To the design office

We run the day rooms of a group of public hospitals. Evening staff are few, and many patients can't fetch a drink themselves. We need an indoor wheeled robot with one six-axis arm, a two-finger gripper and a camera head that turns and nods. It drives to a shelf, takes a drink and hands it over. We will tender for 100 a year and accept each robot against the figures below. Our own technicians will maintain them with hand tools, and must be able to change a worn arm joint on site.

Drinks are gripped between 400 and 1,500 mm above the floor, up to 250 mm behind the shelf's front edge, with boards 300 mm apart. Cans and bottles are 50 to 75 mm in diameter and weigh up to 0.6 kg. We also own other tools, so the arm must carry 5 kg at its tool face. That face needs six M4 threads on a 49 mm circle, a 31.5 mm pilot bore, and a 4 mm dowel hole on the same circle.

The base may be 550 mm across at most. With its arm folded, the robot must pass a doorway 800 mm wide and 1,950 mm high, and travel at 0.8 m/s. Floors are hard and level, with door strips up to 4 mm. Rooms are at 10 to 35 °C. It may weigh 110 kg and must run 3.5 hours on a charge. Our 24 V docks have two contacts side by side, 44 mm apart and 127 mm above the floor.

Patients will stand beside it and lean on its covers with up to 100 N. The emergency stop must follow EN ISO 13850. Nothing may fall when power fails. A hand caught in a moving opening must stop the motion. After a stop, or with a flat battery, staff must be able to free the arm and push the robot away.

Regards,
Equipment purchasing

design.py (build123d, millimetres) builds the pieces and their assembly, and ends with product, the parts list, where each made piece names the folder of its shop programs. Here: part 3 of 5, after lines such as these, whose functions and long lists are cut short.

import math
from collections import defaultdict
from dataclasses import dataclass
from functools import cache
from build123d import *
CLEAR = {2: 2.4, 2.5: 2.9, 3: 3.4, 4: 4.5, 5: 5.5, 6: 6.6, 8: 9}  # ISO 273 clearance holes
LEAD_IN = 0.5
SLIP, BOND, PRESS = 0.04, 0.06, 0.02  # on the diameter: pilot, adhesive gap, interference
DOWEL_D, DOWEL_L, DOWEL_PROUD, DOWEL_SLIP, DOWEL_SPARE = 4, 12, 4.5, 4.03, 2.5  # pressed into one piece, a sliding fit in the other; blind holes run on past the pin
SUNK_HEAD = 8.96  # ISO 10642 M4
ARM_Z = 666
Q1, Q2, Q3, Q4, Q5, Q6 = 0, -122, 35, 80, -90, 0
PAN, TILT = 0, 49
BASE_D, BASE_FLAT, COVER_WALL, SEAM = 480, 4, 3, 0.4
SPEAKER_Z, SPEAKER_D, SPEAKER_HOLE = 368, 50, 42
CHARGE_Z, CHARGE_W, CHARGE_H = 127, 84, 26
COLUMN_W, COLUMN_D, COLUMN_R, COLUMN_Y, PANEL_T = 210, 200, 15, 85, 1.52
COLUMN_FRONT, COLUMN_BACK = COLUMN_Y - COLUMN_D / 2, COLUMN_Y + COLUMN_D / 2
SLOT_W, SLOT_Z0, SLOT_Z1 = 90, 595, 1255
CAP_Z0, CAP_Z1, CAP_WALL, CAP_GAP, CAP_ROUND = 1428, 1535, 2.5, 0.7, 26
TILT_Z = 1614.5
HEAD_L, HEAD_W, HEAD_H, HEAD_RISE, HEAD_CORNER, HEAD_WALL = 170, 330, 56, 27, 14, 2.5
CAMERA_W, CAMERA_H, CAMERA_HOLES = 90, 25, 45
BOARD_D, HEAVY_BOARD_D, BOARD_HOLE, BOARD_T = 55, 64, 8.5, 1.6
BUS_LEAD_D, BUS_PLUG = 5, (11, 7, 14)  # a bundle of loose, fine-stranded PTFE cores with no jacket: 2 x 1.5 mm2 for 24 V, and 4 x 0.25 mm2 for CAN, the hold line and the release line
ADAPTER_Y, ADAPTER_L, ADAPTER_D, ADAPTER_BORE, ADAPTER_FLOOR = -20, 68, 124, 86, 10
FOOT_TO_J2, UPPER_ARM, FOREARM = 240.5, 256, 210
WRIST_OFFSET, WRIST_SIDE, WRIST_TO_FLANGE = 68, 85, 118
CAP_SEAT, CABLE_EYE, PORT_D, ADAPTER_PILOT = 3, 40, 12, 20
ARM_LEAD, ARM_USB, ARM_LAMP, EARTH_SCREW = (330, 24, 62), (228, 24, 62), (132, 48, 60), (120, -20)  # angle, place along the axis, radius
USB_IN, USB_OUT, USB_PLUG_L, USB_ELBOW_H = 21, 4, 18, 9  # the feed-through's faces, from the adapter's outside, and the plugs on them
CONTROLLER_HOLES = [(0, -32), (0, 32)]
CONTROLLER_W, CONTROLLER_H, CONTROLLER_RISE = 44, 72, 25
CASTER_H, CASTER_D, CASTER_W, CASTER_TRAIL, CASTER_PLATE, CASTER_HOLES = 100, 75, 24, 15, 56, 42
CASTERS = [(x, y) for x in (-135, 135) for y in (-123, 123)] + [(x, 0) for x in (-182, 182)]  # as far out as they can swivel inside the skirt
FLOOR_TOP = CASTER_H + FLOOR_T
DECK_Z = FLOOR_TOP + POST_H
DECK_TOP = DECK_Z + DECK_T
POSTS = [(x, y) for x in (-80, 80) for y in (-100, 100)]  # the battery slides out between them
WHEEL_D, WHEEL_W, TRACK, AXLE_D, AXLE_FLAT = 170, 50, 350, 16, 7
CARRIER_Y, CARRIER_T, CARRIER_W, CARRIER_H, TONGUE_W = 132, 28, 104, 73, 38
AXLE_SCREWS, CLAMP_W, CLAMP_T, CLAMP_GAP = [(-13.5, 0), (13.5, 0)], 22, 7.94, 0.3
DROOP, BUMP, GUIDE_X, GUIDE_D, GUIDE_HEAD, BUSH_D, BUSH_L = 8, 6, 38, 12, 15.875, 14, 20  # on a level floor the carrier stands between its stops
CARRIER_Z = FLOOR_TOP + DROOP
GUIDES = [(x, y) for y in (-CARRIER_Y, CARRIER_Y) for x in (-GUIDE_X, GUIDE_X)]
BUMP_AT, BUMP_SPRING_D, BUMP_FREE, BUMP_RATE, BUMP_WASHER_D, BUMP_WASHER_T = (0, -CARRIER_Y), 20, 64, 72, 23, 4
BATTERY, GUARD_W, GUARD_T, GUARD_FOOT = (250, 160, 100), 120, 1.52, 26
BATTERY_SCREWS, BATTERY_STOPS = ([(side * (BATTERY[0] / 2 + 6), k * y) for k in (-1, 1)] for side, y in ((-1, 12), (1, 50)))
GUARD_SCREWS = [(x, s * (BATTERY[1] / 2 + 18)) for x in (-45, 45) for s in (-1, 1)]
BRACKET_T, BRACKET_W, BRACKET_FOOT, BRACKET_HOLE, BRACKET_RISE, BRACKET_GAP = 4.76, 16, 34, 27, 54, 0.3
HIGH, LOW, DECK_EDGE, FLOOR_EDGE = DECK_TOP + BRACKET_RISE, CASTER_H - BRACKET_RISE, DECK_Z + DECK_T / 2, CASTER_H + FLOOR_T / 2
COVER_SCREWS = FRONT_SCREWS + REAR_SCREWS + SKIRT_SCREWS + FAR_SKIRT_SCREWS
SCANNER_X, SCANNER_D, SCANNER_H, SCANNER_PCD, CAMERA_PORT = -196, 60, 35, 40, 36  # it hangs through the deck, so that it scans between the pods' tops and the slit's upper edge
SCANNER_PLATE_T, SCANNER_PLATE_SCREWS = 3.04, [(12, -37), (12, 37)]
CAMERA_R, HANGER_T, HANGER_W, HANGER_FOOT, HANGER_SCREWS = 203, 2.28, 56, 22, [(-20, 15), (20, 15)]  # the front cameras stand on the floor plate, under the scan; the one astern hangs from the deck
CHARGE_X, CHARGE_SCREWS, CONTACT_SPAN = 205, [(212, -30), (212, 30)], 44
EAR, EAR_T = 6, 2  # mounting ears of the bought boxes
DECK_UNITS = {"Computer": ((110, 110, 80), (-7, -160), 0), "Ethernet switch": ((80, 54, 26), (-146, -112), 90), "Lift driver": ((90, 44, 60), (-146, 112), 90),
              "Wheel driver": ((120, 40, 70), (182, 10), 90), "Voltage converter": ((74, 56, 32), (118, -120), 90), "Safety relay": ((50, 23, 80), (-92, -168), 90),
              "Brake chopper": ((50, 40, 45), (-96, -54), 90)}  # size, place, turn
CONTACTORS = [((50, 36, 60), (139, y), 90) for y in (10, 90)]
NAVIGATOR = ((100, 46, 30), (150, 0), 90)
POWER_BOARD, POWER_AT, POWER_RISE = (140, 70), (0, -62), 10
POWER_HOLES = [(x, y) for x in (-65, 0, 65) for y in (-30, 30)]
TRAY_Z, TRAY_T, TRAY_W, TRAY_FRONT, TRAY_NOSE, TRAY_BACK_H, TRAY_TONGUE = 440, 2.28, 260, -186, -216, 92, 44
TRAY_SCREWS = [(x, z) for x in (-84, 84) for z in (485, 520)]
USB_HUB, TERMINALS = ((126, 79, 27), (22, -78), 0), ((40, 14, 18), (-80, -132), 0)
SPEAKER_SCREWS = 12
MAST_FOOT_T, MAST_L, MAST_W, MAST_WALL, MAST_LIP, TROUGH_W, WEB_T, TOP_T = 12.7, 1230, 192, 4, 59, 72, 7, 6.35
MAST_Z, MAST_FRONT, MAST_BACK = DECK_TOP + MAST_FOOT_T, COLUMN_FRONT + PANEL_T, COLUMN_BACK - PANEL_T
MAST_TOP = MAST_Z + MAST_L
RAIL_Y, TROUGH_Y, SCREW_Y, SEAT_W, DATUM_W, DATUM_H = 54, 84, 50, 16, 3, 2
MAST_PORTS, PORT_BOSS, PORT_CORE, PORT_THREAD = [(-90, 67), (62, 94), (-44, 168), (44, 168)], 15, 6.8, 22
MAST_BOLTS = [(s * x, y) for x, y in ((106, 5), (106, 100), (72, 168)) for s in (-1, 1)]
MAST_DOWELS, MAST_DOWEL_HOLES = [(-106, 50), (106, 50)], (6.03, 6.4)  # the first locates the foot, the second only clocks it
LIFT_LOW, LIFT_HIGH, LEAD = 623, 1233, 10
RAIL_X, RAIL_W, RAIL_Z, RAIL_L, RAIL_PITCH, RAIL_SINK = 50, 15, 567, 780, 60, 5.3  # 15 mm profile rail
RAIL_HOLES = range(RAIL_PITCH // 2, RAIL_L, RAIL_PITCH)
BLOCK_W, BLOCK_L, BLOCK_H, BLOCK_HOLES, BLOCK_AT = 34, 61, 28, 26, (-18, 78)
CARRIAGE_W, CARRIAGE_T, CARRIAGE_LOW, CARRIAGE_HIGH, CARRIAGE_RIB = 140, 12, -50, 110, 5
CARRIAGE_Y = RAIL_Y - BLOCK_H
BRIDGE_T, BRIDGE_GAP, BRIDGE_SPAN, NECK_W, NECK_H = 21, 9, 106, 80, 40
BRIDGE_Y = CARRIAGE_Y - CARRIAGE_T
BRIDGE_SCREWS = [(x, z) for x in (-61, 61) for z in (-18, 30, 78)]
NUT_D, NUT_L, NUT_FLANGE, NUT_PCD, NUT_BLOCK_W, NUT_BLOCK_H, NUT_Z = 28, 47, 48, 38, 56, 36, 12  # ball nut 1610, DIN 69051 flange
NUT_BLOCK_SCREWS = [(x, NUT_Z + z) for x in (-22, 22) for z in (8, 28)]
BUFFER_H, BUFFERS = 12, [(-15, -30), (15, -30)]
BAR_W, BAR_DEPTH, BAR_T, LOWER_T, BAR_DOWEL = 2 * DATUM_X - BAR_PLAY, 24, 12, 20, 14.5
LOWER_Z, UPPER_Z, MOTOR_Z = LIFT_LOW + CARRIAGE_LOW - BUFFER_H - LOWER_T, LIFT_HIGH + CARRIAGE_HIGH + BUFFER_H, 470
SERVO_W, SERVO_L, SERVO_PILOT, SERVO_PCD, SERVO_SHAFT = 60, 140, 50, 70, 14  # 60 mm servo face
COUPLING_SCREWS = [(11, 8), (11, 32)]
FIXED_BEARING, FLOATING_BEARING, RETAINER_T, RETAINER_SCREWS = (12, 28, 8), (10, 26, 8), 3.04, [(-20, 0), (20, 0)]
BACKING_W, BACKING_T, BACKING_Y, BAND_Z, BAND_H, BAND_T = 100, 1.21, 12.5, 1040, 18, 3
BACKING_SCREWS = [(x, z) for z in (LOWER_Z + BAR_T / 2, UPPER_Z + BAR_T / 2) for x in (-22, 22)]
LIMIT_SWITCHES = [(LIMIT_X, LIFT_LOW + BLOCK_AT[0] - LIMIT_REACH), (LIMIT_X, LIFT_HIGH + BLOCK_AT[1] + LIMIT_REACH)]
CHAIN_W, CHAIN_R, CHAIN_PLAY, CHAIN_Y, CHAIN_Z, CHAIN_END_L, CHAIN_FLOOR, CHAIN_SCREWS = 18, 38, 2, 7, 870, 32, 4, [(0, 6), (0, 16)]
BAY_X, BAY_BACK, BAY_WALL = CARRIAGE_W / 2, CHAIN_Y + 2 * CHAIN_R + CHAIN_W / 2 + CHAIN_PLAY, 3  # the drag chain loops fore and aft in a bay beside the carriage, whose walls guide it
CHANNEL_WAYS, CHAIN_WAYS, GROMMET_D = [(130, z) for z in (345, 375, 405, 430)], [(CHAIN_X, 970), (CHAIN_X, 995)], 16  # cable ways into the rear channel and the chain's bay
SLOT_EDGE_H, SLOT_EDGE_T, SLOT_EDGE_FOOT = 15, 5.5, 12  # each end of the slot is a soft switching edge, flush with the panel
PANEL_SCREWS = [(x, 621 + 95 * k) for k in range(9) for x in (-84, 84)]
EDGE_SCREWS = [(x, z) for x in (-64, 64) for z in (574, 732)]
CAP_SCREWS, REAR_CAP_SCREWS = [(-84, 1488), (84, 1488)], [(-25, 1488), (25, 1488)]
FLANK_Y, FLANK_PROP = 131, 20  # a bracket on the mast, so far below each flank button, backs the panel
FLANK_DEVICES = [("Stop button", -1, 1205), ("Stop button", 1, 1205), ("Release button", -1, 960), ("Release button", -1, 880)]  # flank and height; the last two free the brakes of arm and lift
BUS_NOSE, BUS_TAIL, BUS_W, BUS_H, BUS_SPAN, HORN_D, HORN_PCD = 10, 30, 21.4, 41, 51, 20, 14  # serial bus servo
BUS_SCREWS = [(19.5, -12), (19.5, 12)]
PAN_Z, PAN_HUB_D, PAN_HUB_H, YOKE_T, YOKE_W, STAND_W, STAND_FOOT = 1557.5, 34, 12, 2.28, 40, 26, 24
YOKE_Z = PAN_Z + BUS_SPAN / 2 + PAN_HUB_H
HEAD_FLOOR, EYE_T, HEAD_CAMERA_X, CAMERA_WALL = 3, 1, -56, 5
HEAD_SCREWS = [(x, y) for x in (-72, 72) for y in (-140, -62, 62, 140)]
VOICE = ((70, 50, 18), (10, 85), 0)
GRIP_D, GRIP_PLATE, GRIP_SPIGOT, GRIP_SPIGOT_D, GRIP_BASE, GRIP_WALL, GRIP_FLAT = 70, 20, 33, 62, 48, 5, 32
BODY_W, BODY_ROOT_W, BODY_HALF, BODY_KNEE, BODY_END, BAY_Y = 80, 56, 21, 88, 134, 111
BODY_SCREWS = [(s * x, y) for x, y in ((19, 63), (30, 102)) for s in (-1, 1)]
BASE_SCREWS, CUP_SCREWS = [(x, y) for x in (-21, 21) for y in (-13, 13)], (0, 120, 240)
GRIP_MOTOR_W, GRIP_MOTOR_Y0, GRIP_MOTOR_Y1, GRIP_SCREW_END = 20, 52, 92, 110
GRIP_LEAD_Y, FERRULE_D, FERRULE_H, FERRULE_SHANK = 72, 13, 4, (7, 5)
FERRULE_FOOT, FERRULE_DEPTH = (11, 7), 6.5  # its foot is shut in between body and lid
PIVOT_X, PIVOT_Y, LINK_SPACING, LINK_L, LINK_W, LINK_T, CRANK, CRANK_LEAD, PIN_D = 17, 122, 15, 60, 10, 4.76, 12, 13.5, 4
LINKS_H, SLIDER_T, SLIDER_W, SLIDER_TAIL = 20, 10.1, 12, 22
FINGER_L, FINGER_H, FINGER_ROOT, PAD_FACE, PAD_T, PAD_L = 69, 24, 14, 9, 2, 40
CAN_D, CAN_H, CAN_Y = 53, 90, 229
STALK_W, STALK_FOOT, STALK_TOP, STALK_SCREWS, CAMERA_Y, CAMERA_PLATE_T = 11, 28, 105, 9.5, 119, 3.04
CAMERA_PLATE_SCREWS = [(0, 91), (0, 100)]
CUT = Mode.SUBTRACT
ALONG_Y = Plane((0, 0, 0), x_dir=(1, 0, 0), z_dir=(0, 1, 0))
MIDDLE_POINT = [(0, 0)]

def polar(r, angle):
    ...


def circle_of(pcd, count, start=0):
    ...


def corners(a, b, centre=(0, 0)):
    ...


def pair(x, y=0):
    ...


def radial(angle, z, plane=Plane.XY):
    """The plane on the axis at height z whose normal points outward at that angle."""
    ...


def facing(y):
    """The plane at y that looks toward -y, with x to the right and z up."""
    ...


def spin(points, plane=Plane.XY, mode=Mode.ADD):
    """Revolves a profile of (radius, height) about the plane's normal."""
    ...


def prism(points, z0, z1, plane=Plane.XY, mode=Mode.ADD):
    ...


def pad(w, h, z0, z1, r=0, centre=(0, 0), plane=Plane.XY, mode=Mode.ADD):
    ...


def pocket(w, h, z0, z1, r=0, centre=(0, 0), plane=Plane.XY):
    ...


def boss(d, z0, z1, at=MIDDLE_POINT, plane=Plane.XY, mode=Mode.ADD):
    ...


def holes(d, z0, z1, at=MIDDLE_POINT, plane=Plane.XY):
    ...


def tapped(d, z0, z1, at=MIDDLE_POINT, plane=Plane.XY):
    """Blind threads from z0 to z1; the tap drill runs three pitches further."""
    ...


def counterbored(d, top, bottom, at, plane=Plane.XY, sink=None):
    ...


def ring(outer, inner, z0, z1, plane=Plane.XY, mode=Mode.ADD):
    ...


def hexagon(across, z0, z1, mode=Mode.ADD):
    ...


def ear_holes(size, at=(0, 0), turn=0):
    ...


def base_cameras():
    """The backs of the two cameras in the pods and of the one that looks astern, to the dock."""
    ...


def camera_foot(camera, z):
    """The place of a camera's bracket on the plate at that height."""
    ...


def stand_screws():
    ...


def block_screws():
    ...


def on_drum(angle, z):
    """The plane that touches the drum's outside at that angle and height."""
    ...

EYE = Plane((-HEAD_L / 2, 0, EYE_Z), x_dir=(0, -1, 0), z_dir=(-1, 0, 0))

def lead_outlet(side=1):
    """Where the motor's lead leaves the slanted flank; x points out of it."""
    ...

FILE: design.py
def gripper_half(lead_side):
    """The parting face is z = 0, and the half lies below it."""
    half = [(BODY_ROOT_W / 2, GRIP_BASE, 1), (BODY_W / 2, BODY_KNEE, 30), (BODY_W / 2, BODY_END, 8)]
    prism([(hand * x, y, r) for hand in (1, -1) for x, y, r in half[::hand]], -BODY_HALF, 0)
    pocket(BODY_W + 2, 30, -LINKS_H / 2 - 0.2, 0, centre=(0, BAY_Y + 15))
    pocket(GRIP_MOTOR_W + 0.1, GRIP_MOTOR_Y1 - GRIP_MOTOR_Y0 + 0.1, -GRIP_MOTOR_W / 2, 0, 3.5, (0, (GRIP_MOTOR_Y0 + GRIP_MOTOR_Y1) / 2))
    pocket(SLIDER_W + 0.2, 26, -SLIDER_T / 2 - 0.1, 0, centre=(0, (GRIP_MOTOR_Y1 + BAY_Y) / 2))
    pocket(BODY_W - 10, FERRULE_SHANK[0], -FERRULE_SHANK[1] / 2, 0, plane=lead_outlet(lead_side))
    pocket(*FERRULE_FOOT[::-1], -FERRULE_SHANK[1] / 2, 0, FERRULE_FOOT[1] / 2, (-FERRULE_DEPTH, 0), lead_outlet(lead_side))
    for w, h, at in ((18, 13, (-23, 89.5)), (18, 13, (23, 89.5)), (14, 30, (0, GRIP_LEAD_Y)), (20, 14, (0, PIVOT_Y))):
        pocket(w, h, 3 - BODY_HALF, 0, 5, at)  # lightening
    holes(PIN_D + 0.03, -LINKS_H / 2, -16 - DOWEL_SPARE, pair(PIVOT_X, PIVOT_Y) + pair(PIVOT_X + LINK_SPACING, PIVOT_Y))


def make_gripper_body():
    with BuildPart() as part:
        gripper_half(1)
        tapped(3, 0, -8, BODY_SCREWS)
        tapped(3, 0, -7, [(x, y) for x, y in BASE_SCREWS if y < 0], facing(GRIP_BASE))
    return part.part


def make_gripper_lid():
    with BuildPart() as part:
        gripper_half(-1)
        counterbored(3, -BODY_HALF, 0, BODY_SCREWS, sink=7)
        tapped(3, 0, -7, [(x, y) for x, y in BASE_SCREWS if y < 0], facing(GRIP_BASE))
    return part.part


CRANK_PIN = polar(CRANK, 180 + CRANK_LEAD)


def finger_link(crank):
    with BuildPart() as part:
        with BuildSketch():
            SlotCenterPoint((0, LINK_L / 2), (0, 0), LINK_W)
            if crank:
                SlotCenterPoint([v / 2 for v in CRANK_PIN], (0, 0), 2 * PIN_D + 0.6)
        extrude(amount=LINK_T)
        holes(PIN_D - PRESS, 0, LINK_T, [(0, 0), (0, LINK_L)] + [CRANK_PIN] * crank)
    return part.part


def make_drive_link():
    return finger_link(True)


def make_idler_link():
    return finger_link(False)


def make_gripper_slider():
    half = [(SLIDER_W / 2, -SLIDER_TAIL, 1), (SLIDER_W / 2, -5), (10.5, -5, 2), (10.5, 5, 2)]
    with BuildPart() as part:
        prism([(hand * p[0], *p[1:]) for hand in (1, -1) for p in half[::hand]], -SLIDER_T / 2, SLIDER_T / 2)
        pocket(16.6, PIN_D + 0.1, -SLIDER_T / 2, SLIDER_T / 2, PIN_D)
        tapped(4, -SLIDER_TAIL, 15.6 - SLIDER_TAIL, plane=ALONG_Y)
    return part.part


def make_finger():
    inner, r = PAD_T - PAD_FACE, LINK_W / 2
    with BuildPart() as part:
        prism([(inner, -r, 4), (LINK_SPACING + r, -r, 4), (LINK_SPACING + r, r, 4), (1, 22, 12), (-2, FINGER_L, 3), (inner, FINGER_L)], -FINGER_H / 2, FINGER_H / 2)
        for side in (-1, 1):
            pocket(60, 2 * FINGER_ROOT, side * SLIDER_T / 2, side * FINGER_H / 2)
        holes(PIN_D + 0.03, -SLIDER_T / 2, SLIDER_T / 2, [(0, 0), (LINK_SPACING, 0)])
    return part.part


def make_finger_pad():
    with BuildPart() as part:
        pad(PAD_L, FINGER_H, 0, PAD_T, 2)
    return part.part


def make_camera_stalk():
    half = [(STALK_FOOT / 2, GRIP_FLAT), (STALK_FOOT / 2, GRIP_FLAT + 4), (STALK_W / 2, GRIP_FLAT + 4), (STALK_W / 2, STALK_TOP)]
    with BuildPart() as part:
        prism([(hand * x, y) for hand in (1, -1) for x, y in half[::hand]], 0, GRIP_PLATE)
        fillet(part.edges().filter_by(Axis.X).group_by(Axis.Y)[-1].sort_by(Axis.Z)[0], 6)
        holes(CLEAR[3], -4, 0, pair(STALK_SCREWS, GRIP_PLATE / 2), facing(GRIP_FLAT))
        tapped(3, GRIP_PLATE, GRIP_PLATE - 9, CAMERA_PLATE_SCREWS)
    return part.part


def make_camera_plate():
    half = [(7, 85, 3), (7, STALK_TOP, 3), (CAMERA_HOLES / 2 + 6, CAMERA_Y - 6, 3), (CAMERA_HOLES / 2 + 6, CAMERA_Y + 7, 3)]
    with BuildPart() as part:
        prism([(hand * x, y, r) for hand in (1, -1) for x, y, r in half[::hand]], 0, CAMERA_PLATE_T)
        holes(CLEAR[3], 0, CAMERA_PLATE_T, CAMERA_PLATE_SCREWS + pair(CAMERA_HOLES / 2, CAMERA_Y))
    return part.part


# ================================================================ bought parts, drawn simply
CAP_HEAD = {2.5: (4.5, 2), 3: (5.5, 2.5), 4: (7, 3), 5: (8.5, 4), 6: (10, 5), 8: (13, 6)}  # ISO 4762: head, key
BUTTON_HEAD = {3: (5.7, 2), 4: (7.6, 2.5), 5: (9.5, 3)}  # ISO 7380


def cap_screw(d, length):
    head, key = CAP_HEAD[d]
    with BuildPart() as part:
        spin([(0, -length), (d / 2, -length, -0.12 * d), (d / 2, 0), (head / 2, 0), (head / 2, d, -0.09 * d), (0, d)])
        hexagon(key, 0.45 * d, d, CUT)
    return part.part


def button_screw(d, length):
    (head, key), high = BUTTON_HEAD[d], 0.55 * d
    with BuildPart() as part:
        spin([(0, -length), (d / 2, -length, -0.12 * d), (d / 2, 0), (head / 2, 0), (head / 2, 0.15 * high), (0.456 * head, 0.4 * high), (0.6 * key, high), (0, high)])
        hexagon(key, 0.4 * high, high, CUT)
    return part.part


def sunk_screw(length):
    with BuildPart() as part:
        spin([(0, -length), (2, -length, -0.4), (2, 2 - SUNK_HEAD / 2), (SUNK_HEAD / 2, 0), (0, 0)])
        hexagon(2.5, -1.8, 0, CUT)
    return part.part


def dowel(d, length):
    with BuildPart() as part:
        spin([(0, 0), (d / 2, 0, -0.3), (d / 2, length, -0.3), (0, length)])
    return part.part


def bearing_ring(bore, outside, width, outer):
    split = bore / 2 + 0.16 * (outside - bore) + 0.05 * outer
    race = [(split, 0), (split, width / 2 - 1), (split + 1, width / 2), (split, width / 2 + 1), (split, width)]
    r = (outside if outer else bore) / 2
    with BuildPart() as part:
        spin([(r, 0, -0.3), *race, (r, width, -0.3)])
    return part.part


def make_clinch_nut():
    with BuildPart() as part:
        spin([(2, -0.9), (2.7, -0.9), (2.7, 0), (3.95, 0), (3.95, 2), (2, 2)])
    return part.part


def hex_standoff(length):
    with BuildPart() as part:
        hexagon(5.5, 0, length)
        boss(3, -6, 0)
        holes(3, length - 7, length)
    return part.part


def boxed_unit(size, fins=False, hole=CLEAR[4]):
    w, d, h = size
    with BuildPart() as part:
        pad(w, d, 0, h, 3)
        chamfer(part.edges().group_by(Axis.Z)[-1], 1.5)
        pad(w + 4 * EAR, min(d - 2, 24), 0, EAR_T, 2)
        holes(hole, 0, EAR_T, ear_holes(size))
        for k in range(-3, 4) if fins else ():
            pocket(w - 12, d / 20, h - 4, h, centre=(0, k * d / 9))
    return part.part


def make_battery():
    w, d, h = BATTERY
    with BuildPart() as part:
        pad(w, d, 0, h, 3)
        chamfer(part.edges().group_by(Axis.Z)[-1], 1.5)
        pad(4 * EAR, 44, 0, EAR_T, 2, (-w / 2, 0))
        holes(CLEAR[4], 0, EAR_T, BATTERY_SCREWS)
    return part.part


def make_computer():
    size = DECK_UNITS["Computer"][0]
    with BuildPart() as part:
        add(boxed_unit(size, fins=True))
        pocket(size[0] - 8, size[1], 0, 8)  # air inlet
    return part.part


def make_terminal_block():
    w, _, h = TERMINALS[0]
    with BuildPart() as part:
        add(boxed_unit(TERMINALS[0]))
        holes(5, h - 3, h, [(k * w / 9, 0) for k in (-3, -1, 1, 3)])
    return part.part


def make_hub_motor_stator():
    """Origin in the middle of the wheel; the axle points to -z."""
    shoulder = CARRIER_Y + CARRIER_T / 2 - TRACK / 2
    with BuildPart() as part:
        spin([(0, shoulder - CARRIER_T), ((AXLE_D - SLIP) / 2, shoulder - CARRIER_T, -1), ((AXLE_D - SLIP) / 2, shoulder), (11, shoulder), (11, -15), (58, -15), (58, 15), (0, 15)])
        pocket(AXLE_D, 4, shoulder - CARRIER_T, shoulder - 2, centre=(0, -AXLE_FLAT - 2))
    return part.part


def make_hub_motor_wheel():
    half = WHEEL_W / 2
    with BuildPart() as part:
        spin([(11.05, -half), (WHEEL_D / 2, -half, 14), (WHEEL_D / 2, half, 14), (62, half), (58, half - 3), (0, half - 3), (0, 15.1), (59, 15.1), (59, -15.1), (11.05, -15.1)])
    return part.part


def make_caster_plate():
    with BuildPart() as part:
        pad(CASTER_PLATE, CASTER_PLATE, -3, 0, 5)
        spin([(0, -3), (17, -3), (17, -10), (6, -10), (6, -16.2), (10, -16.2), (10, -19), (0, -19)])
        holes(CLEAR[6], -3, 0, corners(CASTER_HOLES, CASTER_HOLES))
    return part.part


def make_caster_fork():
    axle, cheek = CASTER_D / 2 - CASTER_H, CASTER_W / 2 + 0.3
    with BuildPart() as part:
        pad(40, 2 * cheek + 6, -16.1, -10.1, 3)
        holes(12.1, -17, -10)
        for side in (-1, 1):
            prism([(-16, -16.1), (16, -16.1), (CASTER_TRAIL + 12, axle - 10, 6), (CASTER_TRAIL - 8, axle - 10, 6)], side * cheek, side * (cheek + 3), Plane.XZ)
        boss(8, -cheek, cheek, [(CASTER_TRAIL, axle)], Plane.XZ)
    return part.part


def make_caster_wheel():
    with BuildPart() as part:
        spin([(4.05, -CASTER_W / 2), (CASTER_D / 2, -CASTER_W / 2, 8), (CASTER_D / 2, CASTER_W / 2, 8), (4.05, CASTER_W / 2)])
    return part.part


def make_laser_scanner():
    with BuildPart() as part:
        spin([(0, 0), (SCANNER_D / 2, 0), (SCANNER_D / 2, -10), (SCANNER_D / 2 - 4, -10), (SCANNER_D / 2 - 6, -SCANNER_H, 3), (0, -SCANNER_H)])
        holes(3, -6, 0, circle_of(SCANNER_PCD, 3))
    return part.part


def make_depth_camera():
    """Its back is z = 0."""
    with BuildPart() as part:
        pad(CAMERA_W, CAMERA_H, 0, CAMERA_H, 9)
        fillet(part.edges().group_by(Axis.Z)[-1], 1.5)
        holes(9, CAMERA_H - 1, CAMERA_H, [(x, 0) for x in (-32, -17, 4, 33)])
        holes(3, 0, 5, pair(CAMERA_HOLES / 2))
    return part.part


def make_charging_block():
    with BuildPart() as part:
        pad(22, CHARGE_W - 4, 3, CHARGE_H, 1, (25, 0))
        fillet(part.edges().filter_by(Axis.X), 0.9)
        pad(22, CHARGE_W - 8, 0, 6, centre=(11, 0))
        holes(CLEAR[4], 0, 6, [(x - CHARGE_X, y) for x, y in CHARGE_SCREWS])
        holes(7.92, 26, 36, pair(CONTACT_SPAN / 2, CHARGE_Z - FLOOR_TOP), Plane.YZ)
    return part.part


def make_charging_contact():
    with BuildPart() as part:
        pad(26, 14, 0, 2, 2)
        boss(8, -9, 0)  # the stud is knurled
    return part.part


def make_loudspeaker():
    front = BASE_D / 2 + TRAY_NOSE + 1.5
    with BuildPart() as part:
        spin([(0, 0), (SPEAKER_HOLE / 2 - 1, 0), (SPEAKER_HOLE / 2 - 1, front), (SPEAKER_D / 2, front), (SPEAKER_D / 2, front + 3, 2), (0, front + 3)])
        holes(3, front + 2, front + 3, MIDDLE_POINT + circle_of(14, 6) + circle_of(28, 12))
        holes(3, 0, 6, pair(SPEAKER_SCREWS))
    return part.part


def make_service_socket():
    with BuildPart() as part:
        pad(42, 13, -28, -23, 6)
        pad(24, 12, -23, 0, 3)
        chamfer(part.edges().group_by(Axis.Z)[-1], 2.5)
        pocket(13, 5.5, -28, -18)
        holes(3, -28, -23, pair(16))
    return part.part


def make_rail():
    """Its seat is z = 0, and it runs along y."""
    half = [(RAIL_W / 2, 0), (RAIL_W / 2, 7), (RAIL_W / 2 - 2, 9), (RAIL_W / 2, 11), (RAIL_W / 2, RAIL_W)]
    with BuildPart() as part:
        prism([(hand * x, z) for hand in (1, -1) for x, z in half[::hand]], -RAIL_L, 0, Plane.XZ)
        counterbored(4, RAIL_W, 0, [(0, y) for y in RAIL_HOLES], sink=RAIL_SINK)
    return part.part


def make_rail_block():
    x = RAIL_W / 2 + 0.04
    half = [(x, RAIL_W + 0.04), (x, 11), (x - 2, 9), (x, 7), (x, 4.3), (BLOCK_W / 2, 4.3), (BLOCK_W / 2, BLOCK_H)]
    with BuildPart() as part:
        prism([(hand * x, z) for hand in (1, -1) for x, z in half[::hand]], -BLOCK_L / 2, BLOCK_L / 2, Plane.XZ)
        holes(4, BLOCK_H - 6, BLOCK_H, corners(BLOCK_HOLES, BLOCK_HOLES))
    return part.part


def make_ball_screw():
    """z = 0 is the underside of its fixed bearings."""
    low, high = 2 * FIXED_BEARING[2], UPPER_Z + BAR_T - FLOATING_BEARING[2] - LOWER_Z
    with BuildPart() as part:
        spin([(0, -32), (5, -32, -LEAD_IN), (5, -14), (6, -14, -LEAD_IN), (6, low), (8, low), (8, high - 2), (7, high - 1), (7, high), (5, high), (5, high + 10, -LEAD_IN), (0, high + 10)])
    return part.part

def make_ball_nut():
    with BuildPart() as part:
        boss(NUT_FLANGE, -10, 0)
        pad(NUT_FLANGE, 40, -10, 0, mode=Mode.INTERSECT)
        boss(NUT_D - SLIP, 0, NUT_L)
        spin([(0, 20), (3.5, 20), (3.5, 23), (2, 24), (2, 26), (3.25, 26), (3.25, 30, 2), (0, 30)], radial(90, -5))  # grease nipple
        holes(16.06, -10, NUT_L)
        holes(CLEAR[5], -10, 0, circle_of(NUT_PCD, 4, 45) + pair(NUT_PCD / 2))
    return part.part


def make_lock_nut():
    with BuildPart() as part:
        hexagon(19, -12, -4)
        boss(16.5, -4, 0)
        holes(12, -12, 0)
    return part.part


def make_coupling():
    with BuildPart() as part:
        spin([(SERVO_SHAFT / 2, 0), (15, 0, -1), (15, 16), (12, 16), (12, 24), (15, 24), (15, 40, -1), (5, 40), (5, 20), (SERVO_SHAFT / 2, 20)])
        for x, z in COUPLING_SCREWS:
            pocket(2 * x, 1, z - 8, z + 8, centre=(x, 0))
        counterbored(3, 15, 0, COUPLING_SCREWS, Plane.XZ, sink=11)
        holes(3, 0, -15, COUPLING_SCREWS, Plane.XZ)
    return part.part


def make_lift_motor():
    with BuildPart() as part:
        pad(SERVO_W, SERVO_W, -SERVO_L, 0, 4)
        holes(15, -SERVO_L, -8, circle_of(SERVO_PCD + 4, 4, 45))
        boss(SERVO_PILOT - SLIP, 0, 3)
        holes(CLEAR[5], -8, 0, circle_of(SERVO_PCD, 4, 45))
        holes(SERVO_SHAFT + 0.1, -20, 3)
        holes(31, -80.1, -19.9)
    return part.part


def make_lift_motor_rotor():
    with BuildPart() as part:
        spin([(0, -80), (15, -80), (15, -20), (SERVO_SHAFT / 2, -20), (SERVO_SHAFT / 2, 30, -LEAD_IN), (0, 30)])
    return part.part


def make_buffer():
    with BuildPart() as part:
        spin([(0, -8), (2, -8), (2, 0), (6, 0), (5, BUFFER_H, 1), (0, BUFFER_H)])
    return part.part


def chain_end(hole):
    """The drag chain's end bracket: it lies on its side on z = 0, the chain leaves along -y, and the leads are tied to its comb."""
    with BuildPart() as part:
        pad(CHAIN_W, CHAIN_END_L, 0, CHAIN_FLOOR, centre=(0, CHAIN_END_L / 2))
        chamfer(part.edges().filter_by(Axis.Y).group_by(Axis.Z)[0], 1)
        for side in (-1, 1):
            prism([(0, CHAIN_FLOOR), (CHAIN_END_L - 8, CHAIN_FLOOR), (CHAIN_END_L - 16, CHAIN_W + CHAIN_PLAY, 4), (0, CHAIN_W + CHAIN_PLAY, 4)], side * (CHAIN_W / 2 - 2), side * CHAIN_W / 2, Plane.YZ)
            pocket(2, 14, 0, CHAIN_FLOOR, centre=(side * 3.5, CHAIN_END_L))
        holes(hole, 0, CHAIN_FLOOR, CHAIN_SCREWS)
    return part.part


def make_limit_switch():
    with BuildPart() as part:
        boss(8, -10, 22)
        hexagon(13, 0, 4)
    return part.part


def panel_button(head_d, head_h):
    """A 22 mm panel device: the panel's face is z = 0."""
    with BuildPart() as part:
        spin([(0, -42), (9, -42), (9, -14), (11, -14), (11, 0), (14.5, 0), (14.5, 4), (9, 4), (9, head_h / 2 + 2), (head_d / 2, head_h / 2 + 2), (head_d / 2, head_h + 4, head_h / 4), (0, head_h + 4)])
    return part.part


def make_rescue_inlet():
    with BuildPart() as part:
        add(panel_button(22, 6))
        ring(8, 2.5, 0, 10, mode=CUT)
    return part.part


def make_slot_edge():
    """The panel's face is z = 0 and its cut edge y = 0; the soft lip points to -y, and the foot lies behind the panel."""
    with BuildPart() as part:
        pad(SLOT_W - 1, SLOT_EDGE_H - 0.3, -SLOT_EDGE_T, 0, 2, (0, -(SLOT_EDGE_H + 0.3) / 2))
        pad(SLOT_W - 1, SLOT_EDGE_FOOT + 4, -SLOT_EDGE_T, -PANEL_T, centre=(0, SLOT_EDGE_FOOT / 2 - 2))
    return part.part


def make_button_nut():
    with BuildPart() as part:
        hexagon(26, 0, 5)
        holes(22, 0, 5)
    return part.part


def make_cable_gland():
    with BuildPart() as part:
        spin([(0, -8), (6, -8), (6, 5.5), (8.35, 5.5), (8.35, 16), (6, 22), (0, 22)])
        hexagon(15, 0, 3.5)
        holes(7, -8, 22)
    return part.part


def grommet(wall):
    r = GROMMET_D / 2
    with BuildPart() as part:
        spin([(r - 2.5, -2, 1), (r + 2, -2, 1), (r + 2, 0), (r, 0), (r, wall), (r + 0.8, wall), (r - 0.5, wall + 2), (r - 2.5, wall + 2, 1)])
    return part.part


def make_arm_button():
    with BuildPart() as part:
        spin([(0, -16), (PORT_D / 2, -16), (PORT_D / 2, 0), (7, 0), (7, 1.5, 1), (0, 1.5)])
    return part.part


def make_usb_socket():
    with BuildPart() as part:
        boss(PORT_D, -USB_IN, 0)
        hexagon(15, 0, USB_OUT)
        for z0 in (USB_OUT - 6, -USB_IN):
            pocket(8.4, 2.6, z0, z0 + 6, 1.3)  # USB-C
    return part.part


def usb_plug(angled):
    """A moulded USB-C plug whose shoulder is z = 0. Its lead leaves toward +z or, if angled, toward +y."""
    with BuildPart() as part:
        if angled:
            pad(12.35, USB_PLUG_L + 4, 0, USB_ELBOW_H, 3, (0, USB_PLUG_L / 2 - 2))
        else:
            pad(12.35, 6.5, 0, USB_PLUG_L, 3)
        chamfer(part.edges().group_by(Axis.Z)[-1], 0.8)
        pad(8.34, 2.54, -6, 0, 1.27)
    return part.part


def bus_connector(socket):
    """One half of a keyed in-line connector. The halves meet at z = 0, and the lead leaves toward +z."""
    w, h, length = BUS_PLUG
    with BuildPart() as part:
        pad(w, h, 0, length, 1.5)
        chamfer(part.edges().group_by(Axis.Z)[-1], 0.8)
        x, y = w / 2 - 1 + 0.03 * socket, h / 2 - 1 + 0.03 * socket
        prism([(-x, -y), (x, -y), (x, y, -1.5), (-x, y, -1.5)], 0, 6 if socket else -6, mode=CUT if socket else Mode.ADD)
    return part.part


def make_lead_ferrule():
    with BuildPart() as part:
        spin([(0, 0), (FERRULE_D / 2, 0), (FERRULE_D / 2, FERRULE_H, 1.5), (0, FERRULE_H)])
        w, h = FERRULE_SHANK
        pad(w - BOND, h, -FERRULE_DEPTH, 0)
        pad(*(size - BOND for size in FERRULE_FOOT), -h / 2, h / 2, (FERRULE_FOOT[1] - BOND) / 2, (0, -FERRULE_DEPTH), Plane.XZ)
        holes(4.5, -2 * FERRULE_DEPTH, FERRULE_H)
    return part.part


def make_arm_controller():
    with BuildPart() as part:
        pad(CONTROLLER_W, CONTROLLER_H, 0, BOARD_T, 8)
        pad(CONTROLLER_W - 10, 40, BOARD_T, 12, 1)
        holes(CLEAR[3], 0, BOARD_T, CONTROLLER_HOLES)
    return part.part


def make_head_servo():
    with BuildPart() as part:
        prism([(-BUS_NOSE, -BUS_W / 2, 8), (BUS_TAIL, -BUS_W / 2, 1), (BUS_TAIL, BUS_W / 2, 1), (-BUS_NOSE, BUS_W / 2, 8)], -BUS_H / 2, BUS_H / 2)
        holes(6.1, -BUS_H / 2, BUS_H / 2)
        for side in (-1, 1):
            holes(3, side * BUS_W / 2, side * 3, BUS_SCREWS, Plane.XZ)
    return part.part


def make_head_servo_horn():
    with BuildPart() as part:
        boss(6, -BUS_SPAN / 2, BUS_SPAN / 2)
        for side in (-1, 1):
            boss(HORN_D, side * (BUS_H / 2 + 0.2), side * BUS_SPAN / 2)
            holes(2.5, side * BUS_H / 2, side * BUS_SPAN / 2, circle_of(HORN_PCD, 4, 45))
    return part.part


def make_gripper_motor():
    with BuildPart() as part:
        pad(GRIP_MOTOR_W, GRIP_MOTOR_Y1 - GRIP_MOTOR_Y0, -GRIP_MOTOR_W / 2, GRIP_MOTOR_W / 2, 3.6, (0, (GRIP_MOTOR_Y0 + GRIP_MOTOR_Y1) / 2))
        holes(4.1, GRIP_MOTOR_Y1 - 4, GRIP_MOTOR_Y1, plane=ALONG_Y)
        holes(12.1, GRIP_MOTOR_Y1 - 10.05, GRIP_MOTOR_Y1 - 3.95, plane=ALONG_Y)
    return part.part


def make_gripper_screw():
    with BuildPart() as part:
        boss(12, GRIP_MOTOR_Y1 - 10, GRIP_MOTOR_Y1 - 4, plane=ALONG_Y)
        boss(4, GRIP_MOTOR_Y1 - 4, GRIP_SCREW_END, plane=ALONG_Y)
    return part.part


def make_drink_can():
    r, h = CAN_D / 2, CAN_H / 2
    with BuildPart() as part:
        spin([(0, 3 - h), (r - 7, 3 - h), (r - 5, -h), (r - 3, -h), (r, 4 - h), (r, h - 8), (r - 2.5, h - 3), (r - 1.5, h - 3), (r - 1.5, h), (r - 3, h), (r - 4, h - 3), (0, h - 3)])
    return part.part


def make_insert():
    with BuildPart() as part:
        ring(4, 3, -6, 0)
    return part.part


# ================================================================ assembly: places, bodies, joins and order
PLACES, BODIES = defaultdict(list), defaultdict(list)
JOINS, ORDER, JOINTS, COUPLES, LOOPS, STOPS, DRIVES, SPRINGS, FOLLOWERS, CABLES, ROLLING = ([] for _ in range(11))
HERE, FLIP, UP, DOWN = Location(), Rot(180, 0, 0), (0, 0, 1), (0, 0, -1)


def spot(frame, *point):
    return [round(v, 4) for v in (frame * Pos(*point)).position]


def heading(frame, way=UP):
    return [round(v, 7) for v in ((frame * Pos(*way)).position - frame.position).normalized()]


def place(piece, body, frame):
    PLACES[piece].append(frame)
    BODIES[body].append(f"{piece}-{len(PLACES[piece])}")
    return BODIES[body][-1]


def bring(steps, names, frame=HERE, way=UP, travel=40):
    steps.append({"put": names, "from": heading(frame, way), "travel": travel})


def fit(steps, piece, body, frame, way=UP, travel=40, **joined):
    """Places one copy, brings it in along its own frame, and notes how it is joined."""
    name = place(piece, body, frame)
    bring(steps, [name], frame, way, travel)
    JOINS.extend([name, other, how] for how, other in joined.items())
    return name


def fit_group(steps, name, own_steps, frame=HERE, way=UP, travel=100):
    steps.append({"group": name, "steps": own_steps})
    bring(steps, ["@" + name], frame, way, travel)


def fit_all(steps, piece, body, frame, points, travel=30):
    names = [place(piece, body, frame * Pos(*p)) for p in points]
    bring(steps, names, frame, UP, travel)
    return names


def screws(steps, d, length, body, frame, points=MIDDLE_POINT, head="Cap"):
    return fit_all(steps, f"{head} screw M{d}x{length}", body, frame, points, length + 4)


def rim_screws(steps, d, length, body, frame, r, angles):
    for angle in angles:
        screws(steps, d, length, body, frame * radial(angle, 0).offset(r).location, head="Button")


def under(z, points):
    """Frame and points for screws that go in from below."""
    return Pos(0, 0, z) * FLIP, [(x, -y) for x, y in points]


def joint(name, kind, on, moves, frame, way=UP, **more):
    JOINTS.append({"name": name, "type": kind, "on": on, "moves": moves, "at": spot(frame, 0, 0, 0), "axis": heading(frame, way), **more})


def bearing(steps, kind, still, turning, frame, way, travel=40):
    rings = [place(f"{kind} outer ring", still, frame), place(f"{kind} inner ring", turning, frame)]
    bring(steps, rings, frame, way, travel)
    return rings


def unit_frame(unit, z):
    return Pos(*unit[1], z) * Rot(0, 0, unit[2])


def fit_unit(steps, piece, unit, frame, body="frame", d=4, length=8):
    fit(steps, piece, body, frame)
    screws(steps, d, length, body, frame * Pos(0, 0, EAR_T), ear_holes(unit[0]))


def fit_brackets(height, z, turn):
    for angle in (a for a, level in COVER_SCREWS if level == height):
        frame = Pos(on_drum(angle, z).offset(-COVER_WALL - BRACKET_GAP).origin) * Rot(0, 0, angle) * turn
        fit(ORDER, "Cover bracket", "frame", frame)
        screws(ORDER, 4, 12, "frame", frame * Pos(-BRACKET_HOLE, 0, BRACKET_T))


def fit_bump_spring():
    seat, top = CARRIER_Z + CARRIER_H, DECK_Z - BUMP_WASHER_T
    spring = fit(ORDER, "Bump spring", "left carrier", Pos(*BUMP_AT, seat))
    washer = fit(ORDER, "Bump washer", "bump washer", Pos(*BUMP_AT, top))
    screw, = screws(ORDER, 8, 70, "left carrier", Pos(*BUMP_AT, DECK_Z))
    SPRINGS.append({"copy": spring, "from": ["left carrier", [*BUMP_AT, seat]], "to": ["bump washer", [*BUMP_AT, top]]})
    joint("bump", "slide", "left carrier", "bump washer", Pos(*BUMP_AT, top), range=[-BUMP, 0])
    STOPS.append({"joint": "bump", "at": 0, "between": [washer, screw]})
    FOLLOWERS.append({"joint": "bump", "between": [washer, "Deck-1"], "toward": 1})


def fit_camera(steps, bracket, camera, z):
    own, foot = [], camera_foot(camera, z)
    name = fit(own, bracket, "frame", foot)
    fit(own, "Depth camera", "frame", camera)
    screws(own, 3, 6, "frame", camera * FLIP * Pos(0, 0, HANGER_T), pair(CAMERA_HOLES / 2), "Button")
    fit_group(steps, name.lower(), own, foot)
    screws(steps, 4, 10, "frame", foot * Pos(0, 0, HANGER_T), HANGER_SCREWS)


def assemble_chassis():
    fit(ORDER, "Floor plate", "frame", Pos(0, 0, CASTER_H))
    fit_brackets(LOW, CASTER_H, FLIP)
    fit_all(ORDER, "Post", "frame", Pos(0, 0, FLOOR_TOP), POSTS)
    screws(ORDER, 8, 25, "frame", *under(CASTER_H, POSTS))
    for side, name in ((-1, "left"), (1, "right")):
        steps, carrier, wheel = [], f"{name} carrier", f"{name} wheel"
        axle = Plane((0, side * CARRIER_Y, WHEEL_D / 2), x_dir=(-side, 0, 0), z_dir=(0, side, 0)).location
        hub, guides = axle * Pos(0, 0, TRACK / 2 - CARRIER_Y), pair(GUIDE_X, side * CARRIER_Y)
        block = fit(steps, "Wheel carrier", carrier, axle)
        for at in guides:
            for z, way in ((0, DOWN), (CARRIER_H - BUSH_L, UP)):
                fit(steps, "Guide bush", carrier, Pos(*at, CARRIER_Z + z), way, 30, press=block)
        fit_group(ORDER, wheel, steps, travel=200)
        springs = fit_all(ORDER, "Wheel spring", "frame", Pos(0, 0, CARRIER_Z + CARRIER_H), guides)
        rods = fit_all(ORDER, "Spring guide", "frame", Pos(0, 0, FLOOR_TOP), guides, 160)
        screws(ORDER, 6, 25, "frame", *under(CASTER_H, guides))
        motor = [place("Hub motor stator", carrier, hub), place("Hub motor wheel", wheel, hub)]
        bring(ORDER, motor, way=DOWN, travel=WHEEL_D)
        flat = Pos(0, side * CARRIER_Y, WHEEL_D / 2 - AXLE_FLAT) * FLIP
        fit(ORDER, "Axle clamp", carrier, flat)
        screws(ORDER, 5, 20, carrier, flat * Pos(0, 0, CLAMP_T), AXLE_SCREWS)
        SPRINGS.extend({"copy": s, "from": [carrier, [*at, CARRIER_Z + CARRIER_H]], "to": ["frame", [*at, DECK_Z]]} for s, at in zip(springs, guides))
        joint(f"{name} suspension", "slide", "frame", carrier, Pos(*guides[0], CARRIER_Z), range=[-DROOP, BUMP], holds_by="load")  # the springs press the tyre on the floor, which sets its height
        STOPS.extend({"joint": f"{name} suspension", "at": at, "between": [block, stop]} for at, stop in ((-DROOP, "Floor plate-1"), (BUMP, rods[0])))
        joint(wheel, "hinge", carrier, wheel, hub)
        DRIVES.append({"joint": wheel, "by": motor, "rated": 6, "peak": 15, "speed": 675, "brake": True})
        ROLLING.append([wheel, motor[1]])
    fit_bump_spring()
    for k, at in enumerate(CASTERS, 1):
        top = Pos(*at, CASTER_H)
        axle = top * Pos(CASTER_TRAIL, 0, CASTER_D / 2 - CASTER_H) * Rot(90, 0, 0)
        caster = [place("Caster plate", "frame", top), place("Caster fork", f"caster fork {k}", top), place("Caster wheel", f"caster wheel {k}", axle)]
        bring(ORDER, caster, way=DOWN)
        screws(ORDER, 6, 12, "frame", *under(CASTER_H - 3, corners(CASTER_HOLES, CASTER_HOLES, at)))
        joint(f"caster swivel {k}", "hinge", "frame", f"caster fork {k}", top)
        joint(f"caster roll {k}", "hinge", f"caster fork {k}", f"caster wheel {k}", axle)
        ROLLING.append([f"caster roll {k}", caster[2]])
    fit_all(ORDER, "Buffer", "frame", Pos(0, 0, FLOOR_TOP), BATTERY_STOPS)
    fit(ORDER, "Battery guard", "frame", Pos(0, 0, FLOOR_TOP), travel=150)
    screws(ORDER, 4, 10, "frame", Pos(0, 0, FLOOR_TOP + GUARD_T), GUARD_SCREWS)
    block = fit(ORDER, "Charging block", "frame", Pos(CHARGE_X, 0, FLOOR_TOP))
    for y, z in pair(CONTACT_SPAN / 2, CHARGE_Z):
        fit(ORDER, "Charging contact", "frame", Pos(CHARGE_X + 36, y, z) * Plane.YZ.location, press=block)
    screws(ORDER, 4, 14, "frame", Pos(0, 0, FLOOR_TOP + 6), CHARGE_SCREWS)
    *pods, astern = base_cameras()
    for camera in pods:
        fit_camera(ORDER, "Camera stand", camera, FLOOR_TOP)
    steps = []
    fit(steps, "Deck", "frame", Pos(0, 0, DECK_Z))
    for at in MAST_DOWELS:
        fit(steps, "Dowel 6x16", "frame", Pos(*at, DECK_Z), press="Deck-1")
    scanner = Pos(SCANNER_X, 0, DECK_TOP)
    fit(steps, "Scanner plate", "frame", scanner)
    screws(steps, 4, 10, "frame", scanner * Pos(0, 0, SCANNER_PLATE_T), SCANNER_PLATE_SCREWS)
    fit(steps, "Laser scanner", "frame", scanner, DOWN)
    screws(steps, 3, 8, "frame", scanner * Pos(0, 0, SCANNER_PLATE_T), circle_of(SCANNER_PCD, 3))
    fit_camera(steps, "Camera hanger", astern, DECK_Z)
    fit_unit(steps, "Navigation controller", NAVIGATOR, unit_frame(NAVIGATOR, DECK_Z) * FLIP)
    fit_group(ORDER, "deck", steps)
    screws(ORDER, 8, 20, "frame", Pos(0, 0, DECK_TOP), POSTS)
    screws(ORDER, 6, 20, "frame", Pos(0, 0, DECK_TOP), GUIDES)
    fit_brackets(HIGH, DECK_TOP, HERE)


FIXED_END = Plane((MAST_W / 2 - MAST_WALL, CHAIN_Y + 2 * CHAIN_R, CHAIN_Z), x_dir=(0, -1, 0), z_dir=(-1, 0, 0)).location
MOVING_END = Pos(CARRIAGE_W / 2, CHAIN_Y, ARM_Z + CARRIAGE_LOW) * Plane.YZ.location


def assemble_lift():
    mast, axis = [], Pos(0, SCREW_Y, 0)

    def bar_screws(z):
        screws(mast, 5, 30, "frame", facing(RAIL_Y - BAR_DEPTH).location, pair(RAIL_X, z + BAR_T / 2))

    def carried(y):
        return Pos(0, 0, ARM_Z) * facing(y).location

    fit(mast, "Mast", "frame", Pos(0, 0, MAST_Z))
    for at in pair(RAIL_X, LOWER_Z + BAR_DOWEL):
        fit(mast, "Dowel 4x12", "frame", facing(RAIL_Y + WEB_T).location * Pos(*at), press="Mast-1")
    for x in (-RAIL_X, RAIL_X):
        rail = facing(RAIL_Y).location * Pos(x, RAIL_Z)
        fit(mast, "Rail", "frame", rail, travel=80)
        screws(mast, 4, 16, "frame", rail * Pos(0, 0, RAIL_W - RAIL_SINK), [(0, z) for z in RAIL_HOLES])
    fit_all(mast, "Limit switch", "frame", ALONG_Y.offset(RAIL_Y + WEB_T).location, [(x, -z) for x, z in LIMIT_SWITCHES])
    fit(mast, "Fixed chain end", "frame", FIXED_END, (0, 1, 0), 660)
    screws(mast, 3, 8, "frame", FIXED_END * Rot(0, 180, 0) * Pos(0, 0, MAST_WALL), CHAIN_SCREWS, "Button")
    for at in CHAIN_WAYS:
        fit(mast, "Short grommet", "frame", facing(BAY_BACK + MAST_WALL).location * Pos(*at), DOWN, 20)
    for at in CHANNEL_WAYS:
        fit(mast, "Short grommet", "frame", Plane.YZ.offset(-TROUGH_W / 2 - MAST_WALL).location * Pos(*at), DOWN, 20)
    for _, side, z in FLANK_DEVICES:
        wall = Plane((side * (TROUGH_W / 2 + MAST_WALL), FLANK_Y, z), x_dir=UP, z_dir=(side, 0, 0)).location
        prop = wall * Pos(-FLANK_PROP, 0, 0)
        fit(mast, "Short grommet", "frame", wall * FLIP, DOWN, 20)
        fit(mast, "Cover bracket", "frame", prop)
        screws(mast, 4, 10, "frame", prop * Pos(-BRACKET_HOLE, 0, BRACKET_T))
    steps, low = [], axis * Pos(0, 0, LOWER_Z)
    fit(steps, "Lower bearing block", "frame", low)
    for z in (FIXED_BEARING[2], 0):
        bearing(steps, "Fixed bearing", "frame", "lift screw", low * Pos(0, 0, z), DOWN)
    fit(steps, "Bearing retainer", "frame", low * FLIP)
    screws(steps, 4, 10, "frame", low * FLIP * Pos(0, 0, RETAINER_T), RETAINER_SCREWS)
    lower = fit_all(steps, "Buffer", "frame", low * Pos(0, 0, LOWER_T), BUFFERS)
    fit_group(mast, "fixed support", steps, way=(0, -1, 0))
    bar_screws(LOWER_Z)

    steps, nut, high = [], axis * Pos(0, 0, ARM_Z + NUT_Z), axis * Pos(0, 0, UPPER_Z)
    fit(steps, "Carriage plate", "carriage", carried(CARRIAGE_Y))
    bring(steps, [place("Rail block", "carriage", carried(RAIL_Y) * Pos(*at)) for z in BLOCK_AT for at in pair(RAIL_X, z)], way=(0, 1, 0))
    screws(steps, 4, 12, "carriage", carried(BRIDGE_Y + 4.5), block_screws())
    fit(steps, "Nut block", "carriage", nut, (0, 1, 0))
    screws(steps, 5, 16, "carriage", carried(BRIDGE_Y + 5.5), NUT_BLOCK_SCREWS)
    bench = []  # the floating bearing is pressed on by its inner ring, with the loose screw's lower end on the anvil
    bring(bench, [place("Ball nut", "carriage", nut), place("Ball screw", "lift screw", low)])
    _, inner = bearing(bench, "Floating bearing", "frame", "lift screw", high * Pos(0, 0, BAR_T - FLOATING_BEARING[2]), UP)
    JOINS.append([inner, "Ball screw-1", "press"])
    fit_group(steps, "ball screw", bench, way=DOWN, travel=800)
    screws(steps, 5, 20, "carriage", nut * FLIP * Pos(0, 0, 10), circle_of(NUT_PCD, 4, 45))
    fit(steps, "Arm bridge", "carriage", carried(BRIDGE_Y))
    screws(steps, 6, 25, "carriage", carried(BRIDGE_Y - BRIDGE_T + 6.5), BRIDGE_SCREWS)
    fit(steps, "Moving chain end", "carriage", MOVING_END)
    screws(steps, 3, 10, "carriage", MOVING_END * Pos(0, 0, CHAIN_FLOOR), CHAIN_SCREWS, "Button")
    fit_group(mast, "carriage", steps, travel=1000)
    fit(mast, "Lock nut", "lift screw", low, DOWN)
    fit(mast, "Coupling", "lift screw", axis * Pos(0, 0, MOTOR_Z + 14), DOWN, clamp="Ball screw-1")
    steps, face = [], axis * Pos(0, 0, MOTOR_Z)
    fit(steps, "Motor plate", "frame", face)
    motor = [place("Lift motor", "frame", face), place("Lift motor rotor", "lift screw", face)]
    bring(steps, motor, way=DOWN)
    screws(steps, 5, 20, "frame", face * FLIP * Pos(0, 0, 8), circle_of(SERVO_PCD, 4, 45))
    fit_group(mast, "lift motor", steps, way=DOWN, travel=250)
    bar_screws(MOTOR_Z)
    screws(mast, 3, 12, "lift screw", axis * Pos(0, 0, MOTOR_Z + 14) * facing(-4).location, COUPLING_SCREWS)
    JOINS.append(["Coupling-1", motor[1], "clamp"])
    steps = []
    fit(steps, "Upper bearing block", "frame", high)
    upper = fit_all(steps, "Buffer", "frame", high * Rot(0, 180, 0), BUFFERS)
    fit_group(mast, "floating support", steps, travel=170)
    bar_screws(UPPER_Z)
    fit(mast, "Slot backing", "frame", facing(BACKING_Y).location, (0, 1, 0), 980)
    screws(mast, 3, 6, "frame", facing(BACKING_Y - BACKING_T).location, BACKING_SCREWS, "Button")
    fit(mast, "Backing band", "frame", facing(BACKING_Y - BACKING_T).location * Pos(0, BAND_Z), glue="Slot backing-1")
    fit(mast, "Mast foot", "frame", Pos(0, 0, DECK_TOP), DOWN)
    screws(mast, 8, 30, "frame", *under(DECK_TOP, MAST_PORTS))
    fit_group(ORDER, "mast", mast)
    screws(ORDER, 6, 20, "frame", Pos(0, 0, MAST_Z), MAST_BOLTS)
    joint("lift", "slide", "frame", "carriage", Pos(RAIL_X, RAIL_Y - RAIL_W, ARM_Z), range=[LIFT_LOW - ARM_Z, LIFT_HIGH - ARM_Z], after={"J2": 30})  # the hand first leaves the room under the head
    joint("lift screw", "hinge", "frame", "lift screw", low)
    STOPS.extend({"joint": "lift", "at": z - ARM_Z, "between": ["Carriage plate-1", buffers[0]]} for z, buffers in ((LIFT_LOW, lower), (LIFT_HIGH, upper)))
    COUPLES.append({"follows": "lift screw", "drive": "lift", "ratio": -360 / LEAD, "between": ["Ball screw-1", "Ball nut-1"], "unit": True})
    DRIVES.append({"joint": "lift", "by": motor, "rated": 700, "peak": 2000, "speed": 150, "brake": True})  # 1.27 N m on a lead of 10


def assemble_electrics():
    for piece, unit in (*DECK_UNITS.items(), *[("Contactor", unit) for unit in CONTACTORS]):
        fit_unit(ORDER, piece, unit, unit_frame(unit, DECK_TOP))
    board = Pos(*POWER_AT, DECK_TOP + POWER_RISE)
    fit_all(ORDER, "Short standoff", "frame", Pos(*POWER_AT, DECK_TOP), POWER_HOLES)
    fit(ORDER, "Power board", "frame", board)
    screws(ORDER, 3, 6, "frame", board * Pos(0, 0, BOARD_T), POWER_HOLES, "Button")
    steps = []
    tray = fit(steps, "Hatch tray", "frame", Pos(0, 0, TRAY_Z))
    for at in ear_holes(*USB_HUB) + ear_holes(*TERMINALS):
        fit(steps, "Clinch nut", "frame", Pos(*at, TRAY_Z) * FLIP, press=tray)
    for piece, unit in (("USB hub", USB_HUB), ("Terminal block", TERMINALS)):
        fit_unit(steps, piece, unit, unit_frame(unit, TRAY_Z + TRAY_T))
    speaker = facing(TRAY_NOSE).location * Pos(0, SPEAKER_Z)
    fit(steps, "Loudspeaker", "frame", speaker)
    screws(steps, 3, 6, "frame", speaker * FLIP * Pos(0, 0, TRAY_T), pair(SPEAKER_SCREWS), "Button")
    fit_group(ORDER, "tray", steps, way=(0, -1, 0))
    screws(ORDER, 3, 6, "frame", facing(MAST_FRONT - TRAY_T).location, TRAY_SCREWS, "Button")


def from_behind(y, points):
    return ALONG_Y.offset(y).location, [(x, -z) for x, z in points]


COLUMN = Pos(0, COLUMN_Y, 0)
HEAD = COLUMN * Pos(0, 0, TILT_Z) * Rot(0, 0, PAN) * Rot(0, -TILT, 0)


def assemble_column():
    steps = []
    panel = fit(steps, "Front panel", "frame", COLUMN)
    for z, turn in ((SLOT_Z1 + SLOT_EDGE_H, 0), (SLOT_Z0 - SLOT_EDGE_H, 180)):
        fit(steps, "Slot edge", "frame", facing(COLUMN_FRONT).location * Pos(0, z) * Rot(0, 0, turn), DOWN, 20, glue=panel)
    fit_group(ORDER, "front panel", steps, way=(0, -1, 0), travel=220)
    screws(ORDER, 3, 6, "frame", facing(COLUMN_FRONT).location, PANEL_SCREWS + EDGE_SCREWS, "Button")
    for piece, side, z in FLANK_DEVICES:
        face = Plane((side * COLUMN_W / 2, FLANK_Y, z), x_dir=UP, z_dir=(side, 0, 0)).location
        fit(ORDER, piece, "frame", face, travel=50)
        nut = place("Button nut", "frame", face * FLIP * Pos(0, 0, PANEL_T))
        ORDER.append({"put": [nut], "path": [[-44 * side, 0, 0], [0, 80, 0]]})  # in from behind, then over the button's tail
    fit(ORDER, "Top plate", "frame", Pos(0, 0, MAST_TOP))
    screws(ORDER, 8, 20, "frame", Pos(0, 0, MAST_TOP + TOP_T), MAST_PORTS)
    steps, servo = [], COLUMN * Pos(0, 0, PAN_Z) * Rot(0, 0, 180)
    pan = [place("Head servo", "frame", servo), place("Head servo horn", "neck", servo * Rot(0, 0, PAN))]
    bring(steps, pan)
    for turn in (0, 180):
        stand = COLUMN * Pos(-BUS_SCREWS[0][0], 0, MAST_TOP + TOP_T) * Rot(0, 0, turn) * Pos(0, BUS_W / 2)
        fit(steps, "Servo stand", "frame", stand, (0, 1, 0))
        frame, points = from_behind(YOKE_T, [(0, PAN_Z - MAST_TOP - TOP_T + z) for _, z in BUS_SCREWS])
        screws(steps, 3, 8, "frame", stand * frame, points, "Button")
    fit_group(ORDER, "pan servo", steps)
    screws(ORDER, 3, 8, "frame", Pos(0, 0, MAST_TOP + TOP_T + YOKE_T), stand_screws())
    fit(ORDER, "Column cap", "frame", COLUMN, travel=180)
    screws(ORDER, 3, 8, "frame", facing(COLUMN_FRONT - CAP_GAP - CAP_WALL).location, CAP_SCREWS, "Button")
    screws(ORDER, 3, 8, "frame", *from_behind(COLUMN_BACK + CAP_GAP + CAP_WALL, REAR_CAP_SCREWS), "Button")
    yoke = COLUMN * Pos(0, 0, YOKE_Z) * Rot(0, 0, PAN)
    fit(ORDER, "Pan hub", "neck", yoke * Pos(0, 0, -PAN_HUB_H))
    fit(ORDER, "Tilt bracket", "neck", yoke)
    screws(ORDER, 2.5, 18, "neck", yoke * Pos(0, 0, YOKE_T), circle_of(HORN_PCD, 4, 45))

    steps, shell, servo = [], [], HEAD * Plane((0, 0, 0), x_dir=UP, z_dir=(0, 1, 0)).location
    floor = fit(steps, "Head floor", "head", HEAD)
    for at in ear_holes(*VOICE):
        fit(steps, "Insert", "head", HEAD * Pos(*at, HEAD_RISE + HEAD_FLOOR + 9), glue=floor)
    tilt = [place("Head servo", "head", servo), place("Head servo horn", "neck", servo * Rot(0, 0, TILT))]
    bring(steps, tilt, HEAD, DOWN)
    for turn in (0, 180):
        screws(steps, 3, 8, "head", HEAD * Rot(0, 0, turn) * Plane.YZ.offset(BUS_W / 2 + 3.5).location, [(y, z) for z, y in BUS_SCREWS], "Button")
    camera = HEAD * EYE.offset(-HEAD_L / 2 - HEAD_CAMERA_X).location
    fit(steps, "Depth camera", "head", camera)
    screws(steps, 3, 8, "head", camera * FLIP * Pos(0, 0, CAMERA_WALL), pair(CAMERA_HOLES / 2))
    fit_unit(steps, "Voice module", VOICE, HEAD * unit_frame(VOICE, HEAD_RISE + HEAD_FLOOR + 9), "head", 3)
    hood = fit(shell, "Head shell", "head", HEAD)
    for at in HEAD_SCREWS:
        fit(shell, "Insert", "head", HEAD * Pos(*at, HEAD_RISE + HEAD_FLOOR) * FLIP, glue=hood)
    fit(shell, "Head window", "head", HEAD * EYE.offset(-EYE_T).location, glue=hood)
    fit_group(steps, "head shell", shell, HEAD)
    screws(steps, 3, 8, "head", HEAD * Pos(0, 0, HEAD_RISE) * FLIP, HEAD_SCREWS, "Button")
    fit_group(ORDER, "head", steps, HEAD)
    for turn in (0, 180):
        screws(ORDER, 2.5, 6, "neck", yoke * Rot(0, 0, turn) * Pos(0, 0, TILT_Z - YOKE_Z) * facing(-BUS_SPAN / 2 - YOKE_T).location, circle_of(HORN_PCD, 4, 45))
    joint("head pan", "hinge", "frame", "neck", COLUMN * Pos(0, 0, PAN_Z), range=[-80 - PAN, 80 - PAN])
    joint("head tilt", "hinge", "neck", "head", HEAD, (0, -1, 0), range=[-60 - TILT, 60 - TILT])
    DRIVES.extend({"joint": name, "by": by, "rated": 2, "peak": 2.5, "speed": 18} for name, by in (("head pan", pan), ("head tilt", tilt)))


# The arm's frames: z runs along each link and x along its cross axis; BARREL turns them into a link's own coordinates.
BARREL = Plane.YZ.location
ADAPTER = Pos(0, ADAPTER_Y, ARM_Z) * Rot(90, 0, 0)
USB_PORT = ADAPTER * radial(*ARM_USB[:2]).offset(ARM_USB[2]).location
FOOT = ADAPTER * Pos(0, 0, ADAPTER_L)
LINK_1 = FOOT * Pos(0, 0, FOOT_TO_J2) * Rot(0, 0, Q1)
LINK_2 = LINK_1 * Rot(Q2, 0, 0)
LINK_3 = LINK_2 * Pos(0, 0, UPPER_ARM) * Rot(Q3, 0, 0)
LINK_4 = LINK_3 * Pos(0, 0, FOREARM) * Rot(0, 0, Q4)
LINK_5 = LINK_4 * Rot(Q5, 0, 0)
TOOL = LINK_5 * Pos(WRIST_SIDE, -WRIST_OFFSET, WRIST_TO_FLANGE) * Rot(0, 0, 180 + Q6)
SHOULDER, UPPER, ELBOW, WRIST, HAND = (link * BARREL for link in (LINK_1, LINK_2, LINK_3, LINK_4, LINK_5))
GRIPPER = TOOL * Plane.XZ.location
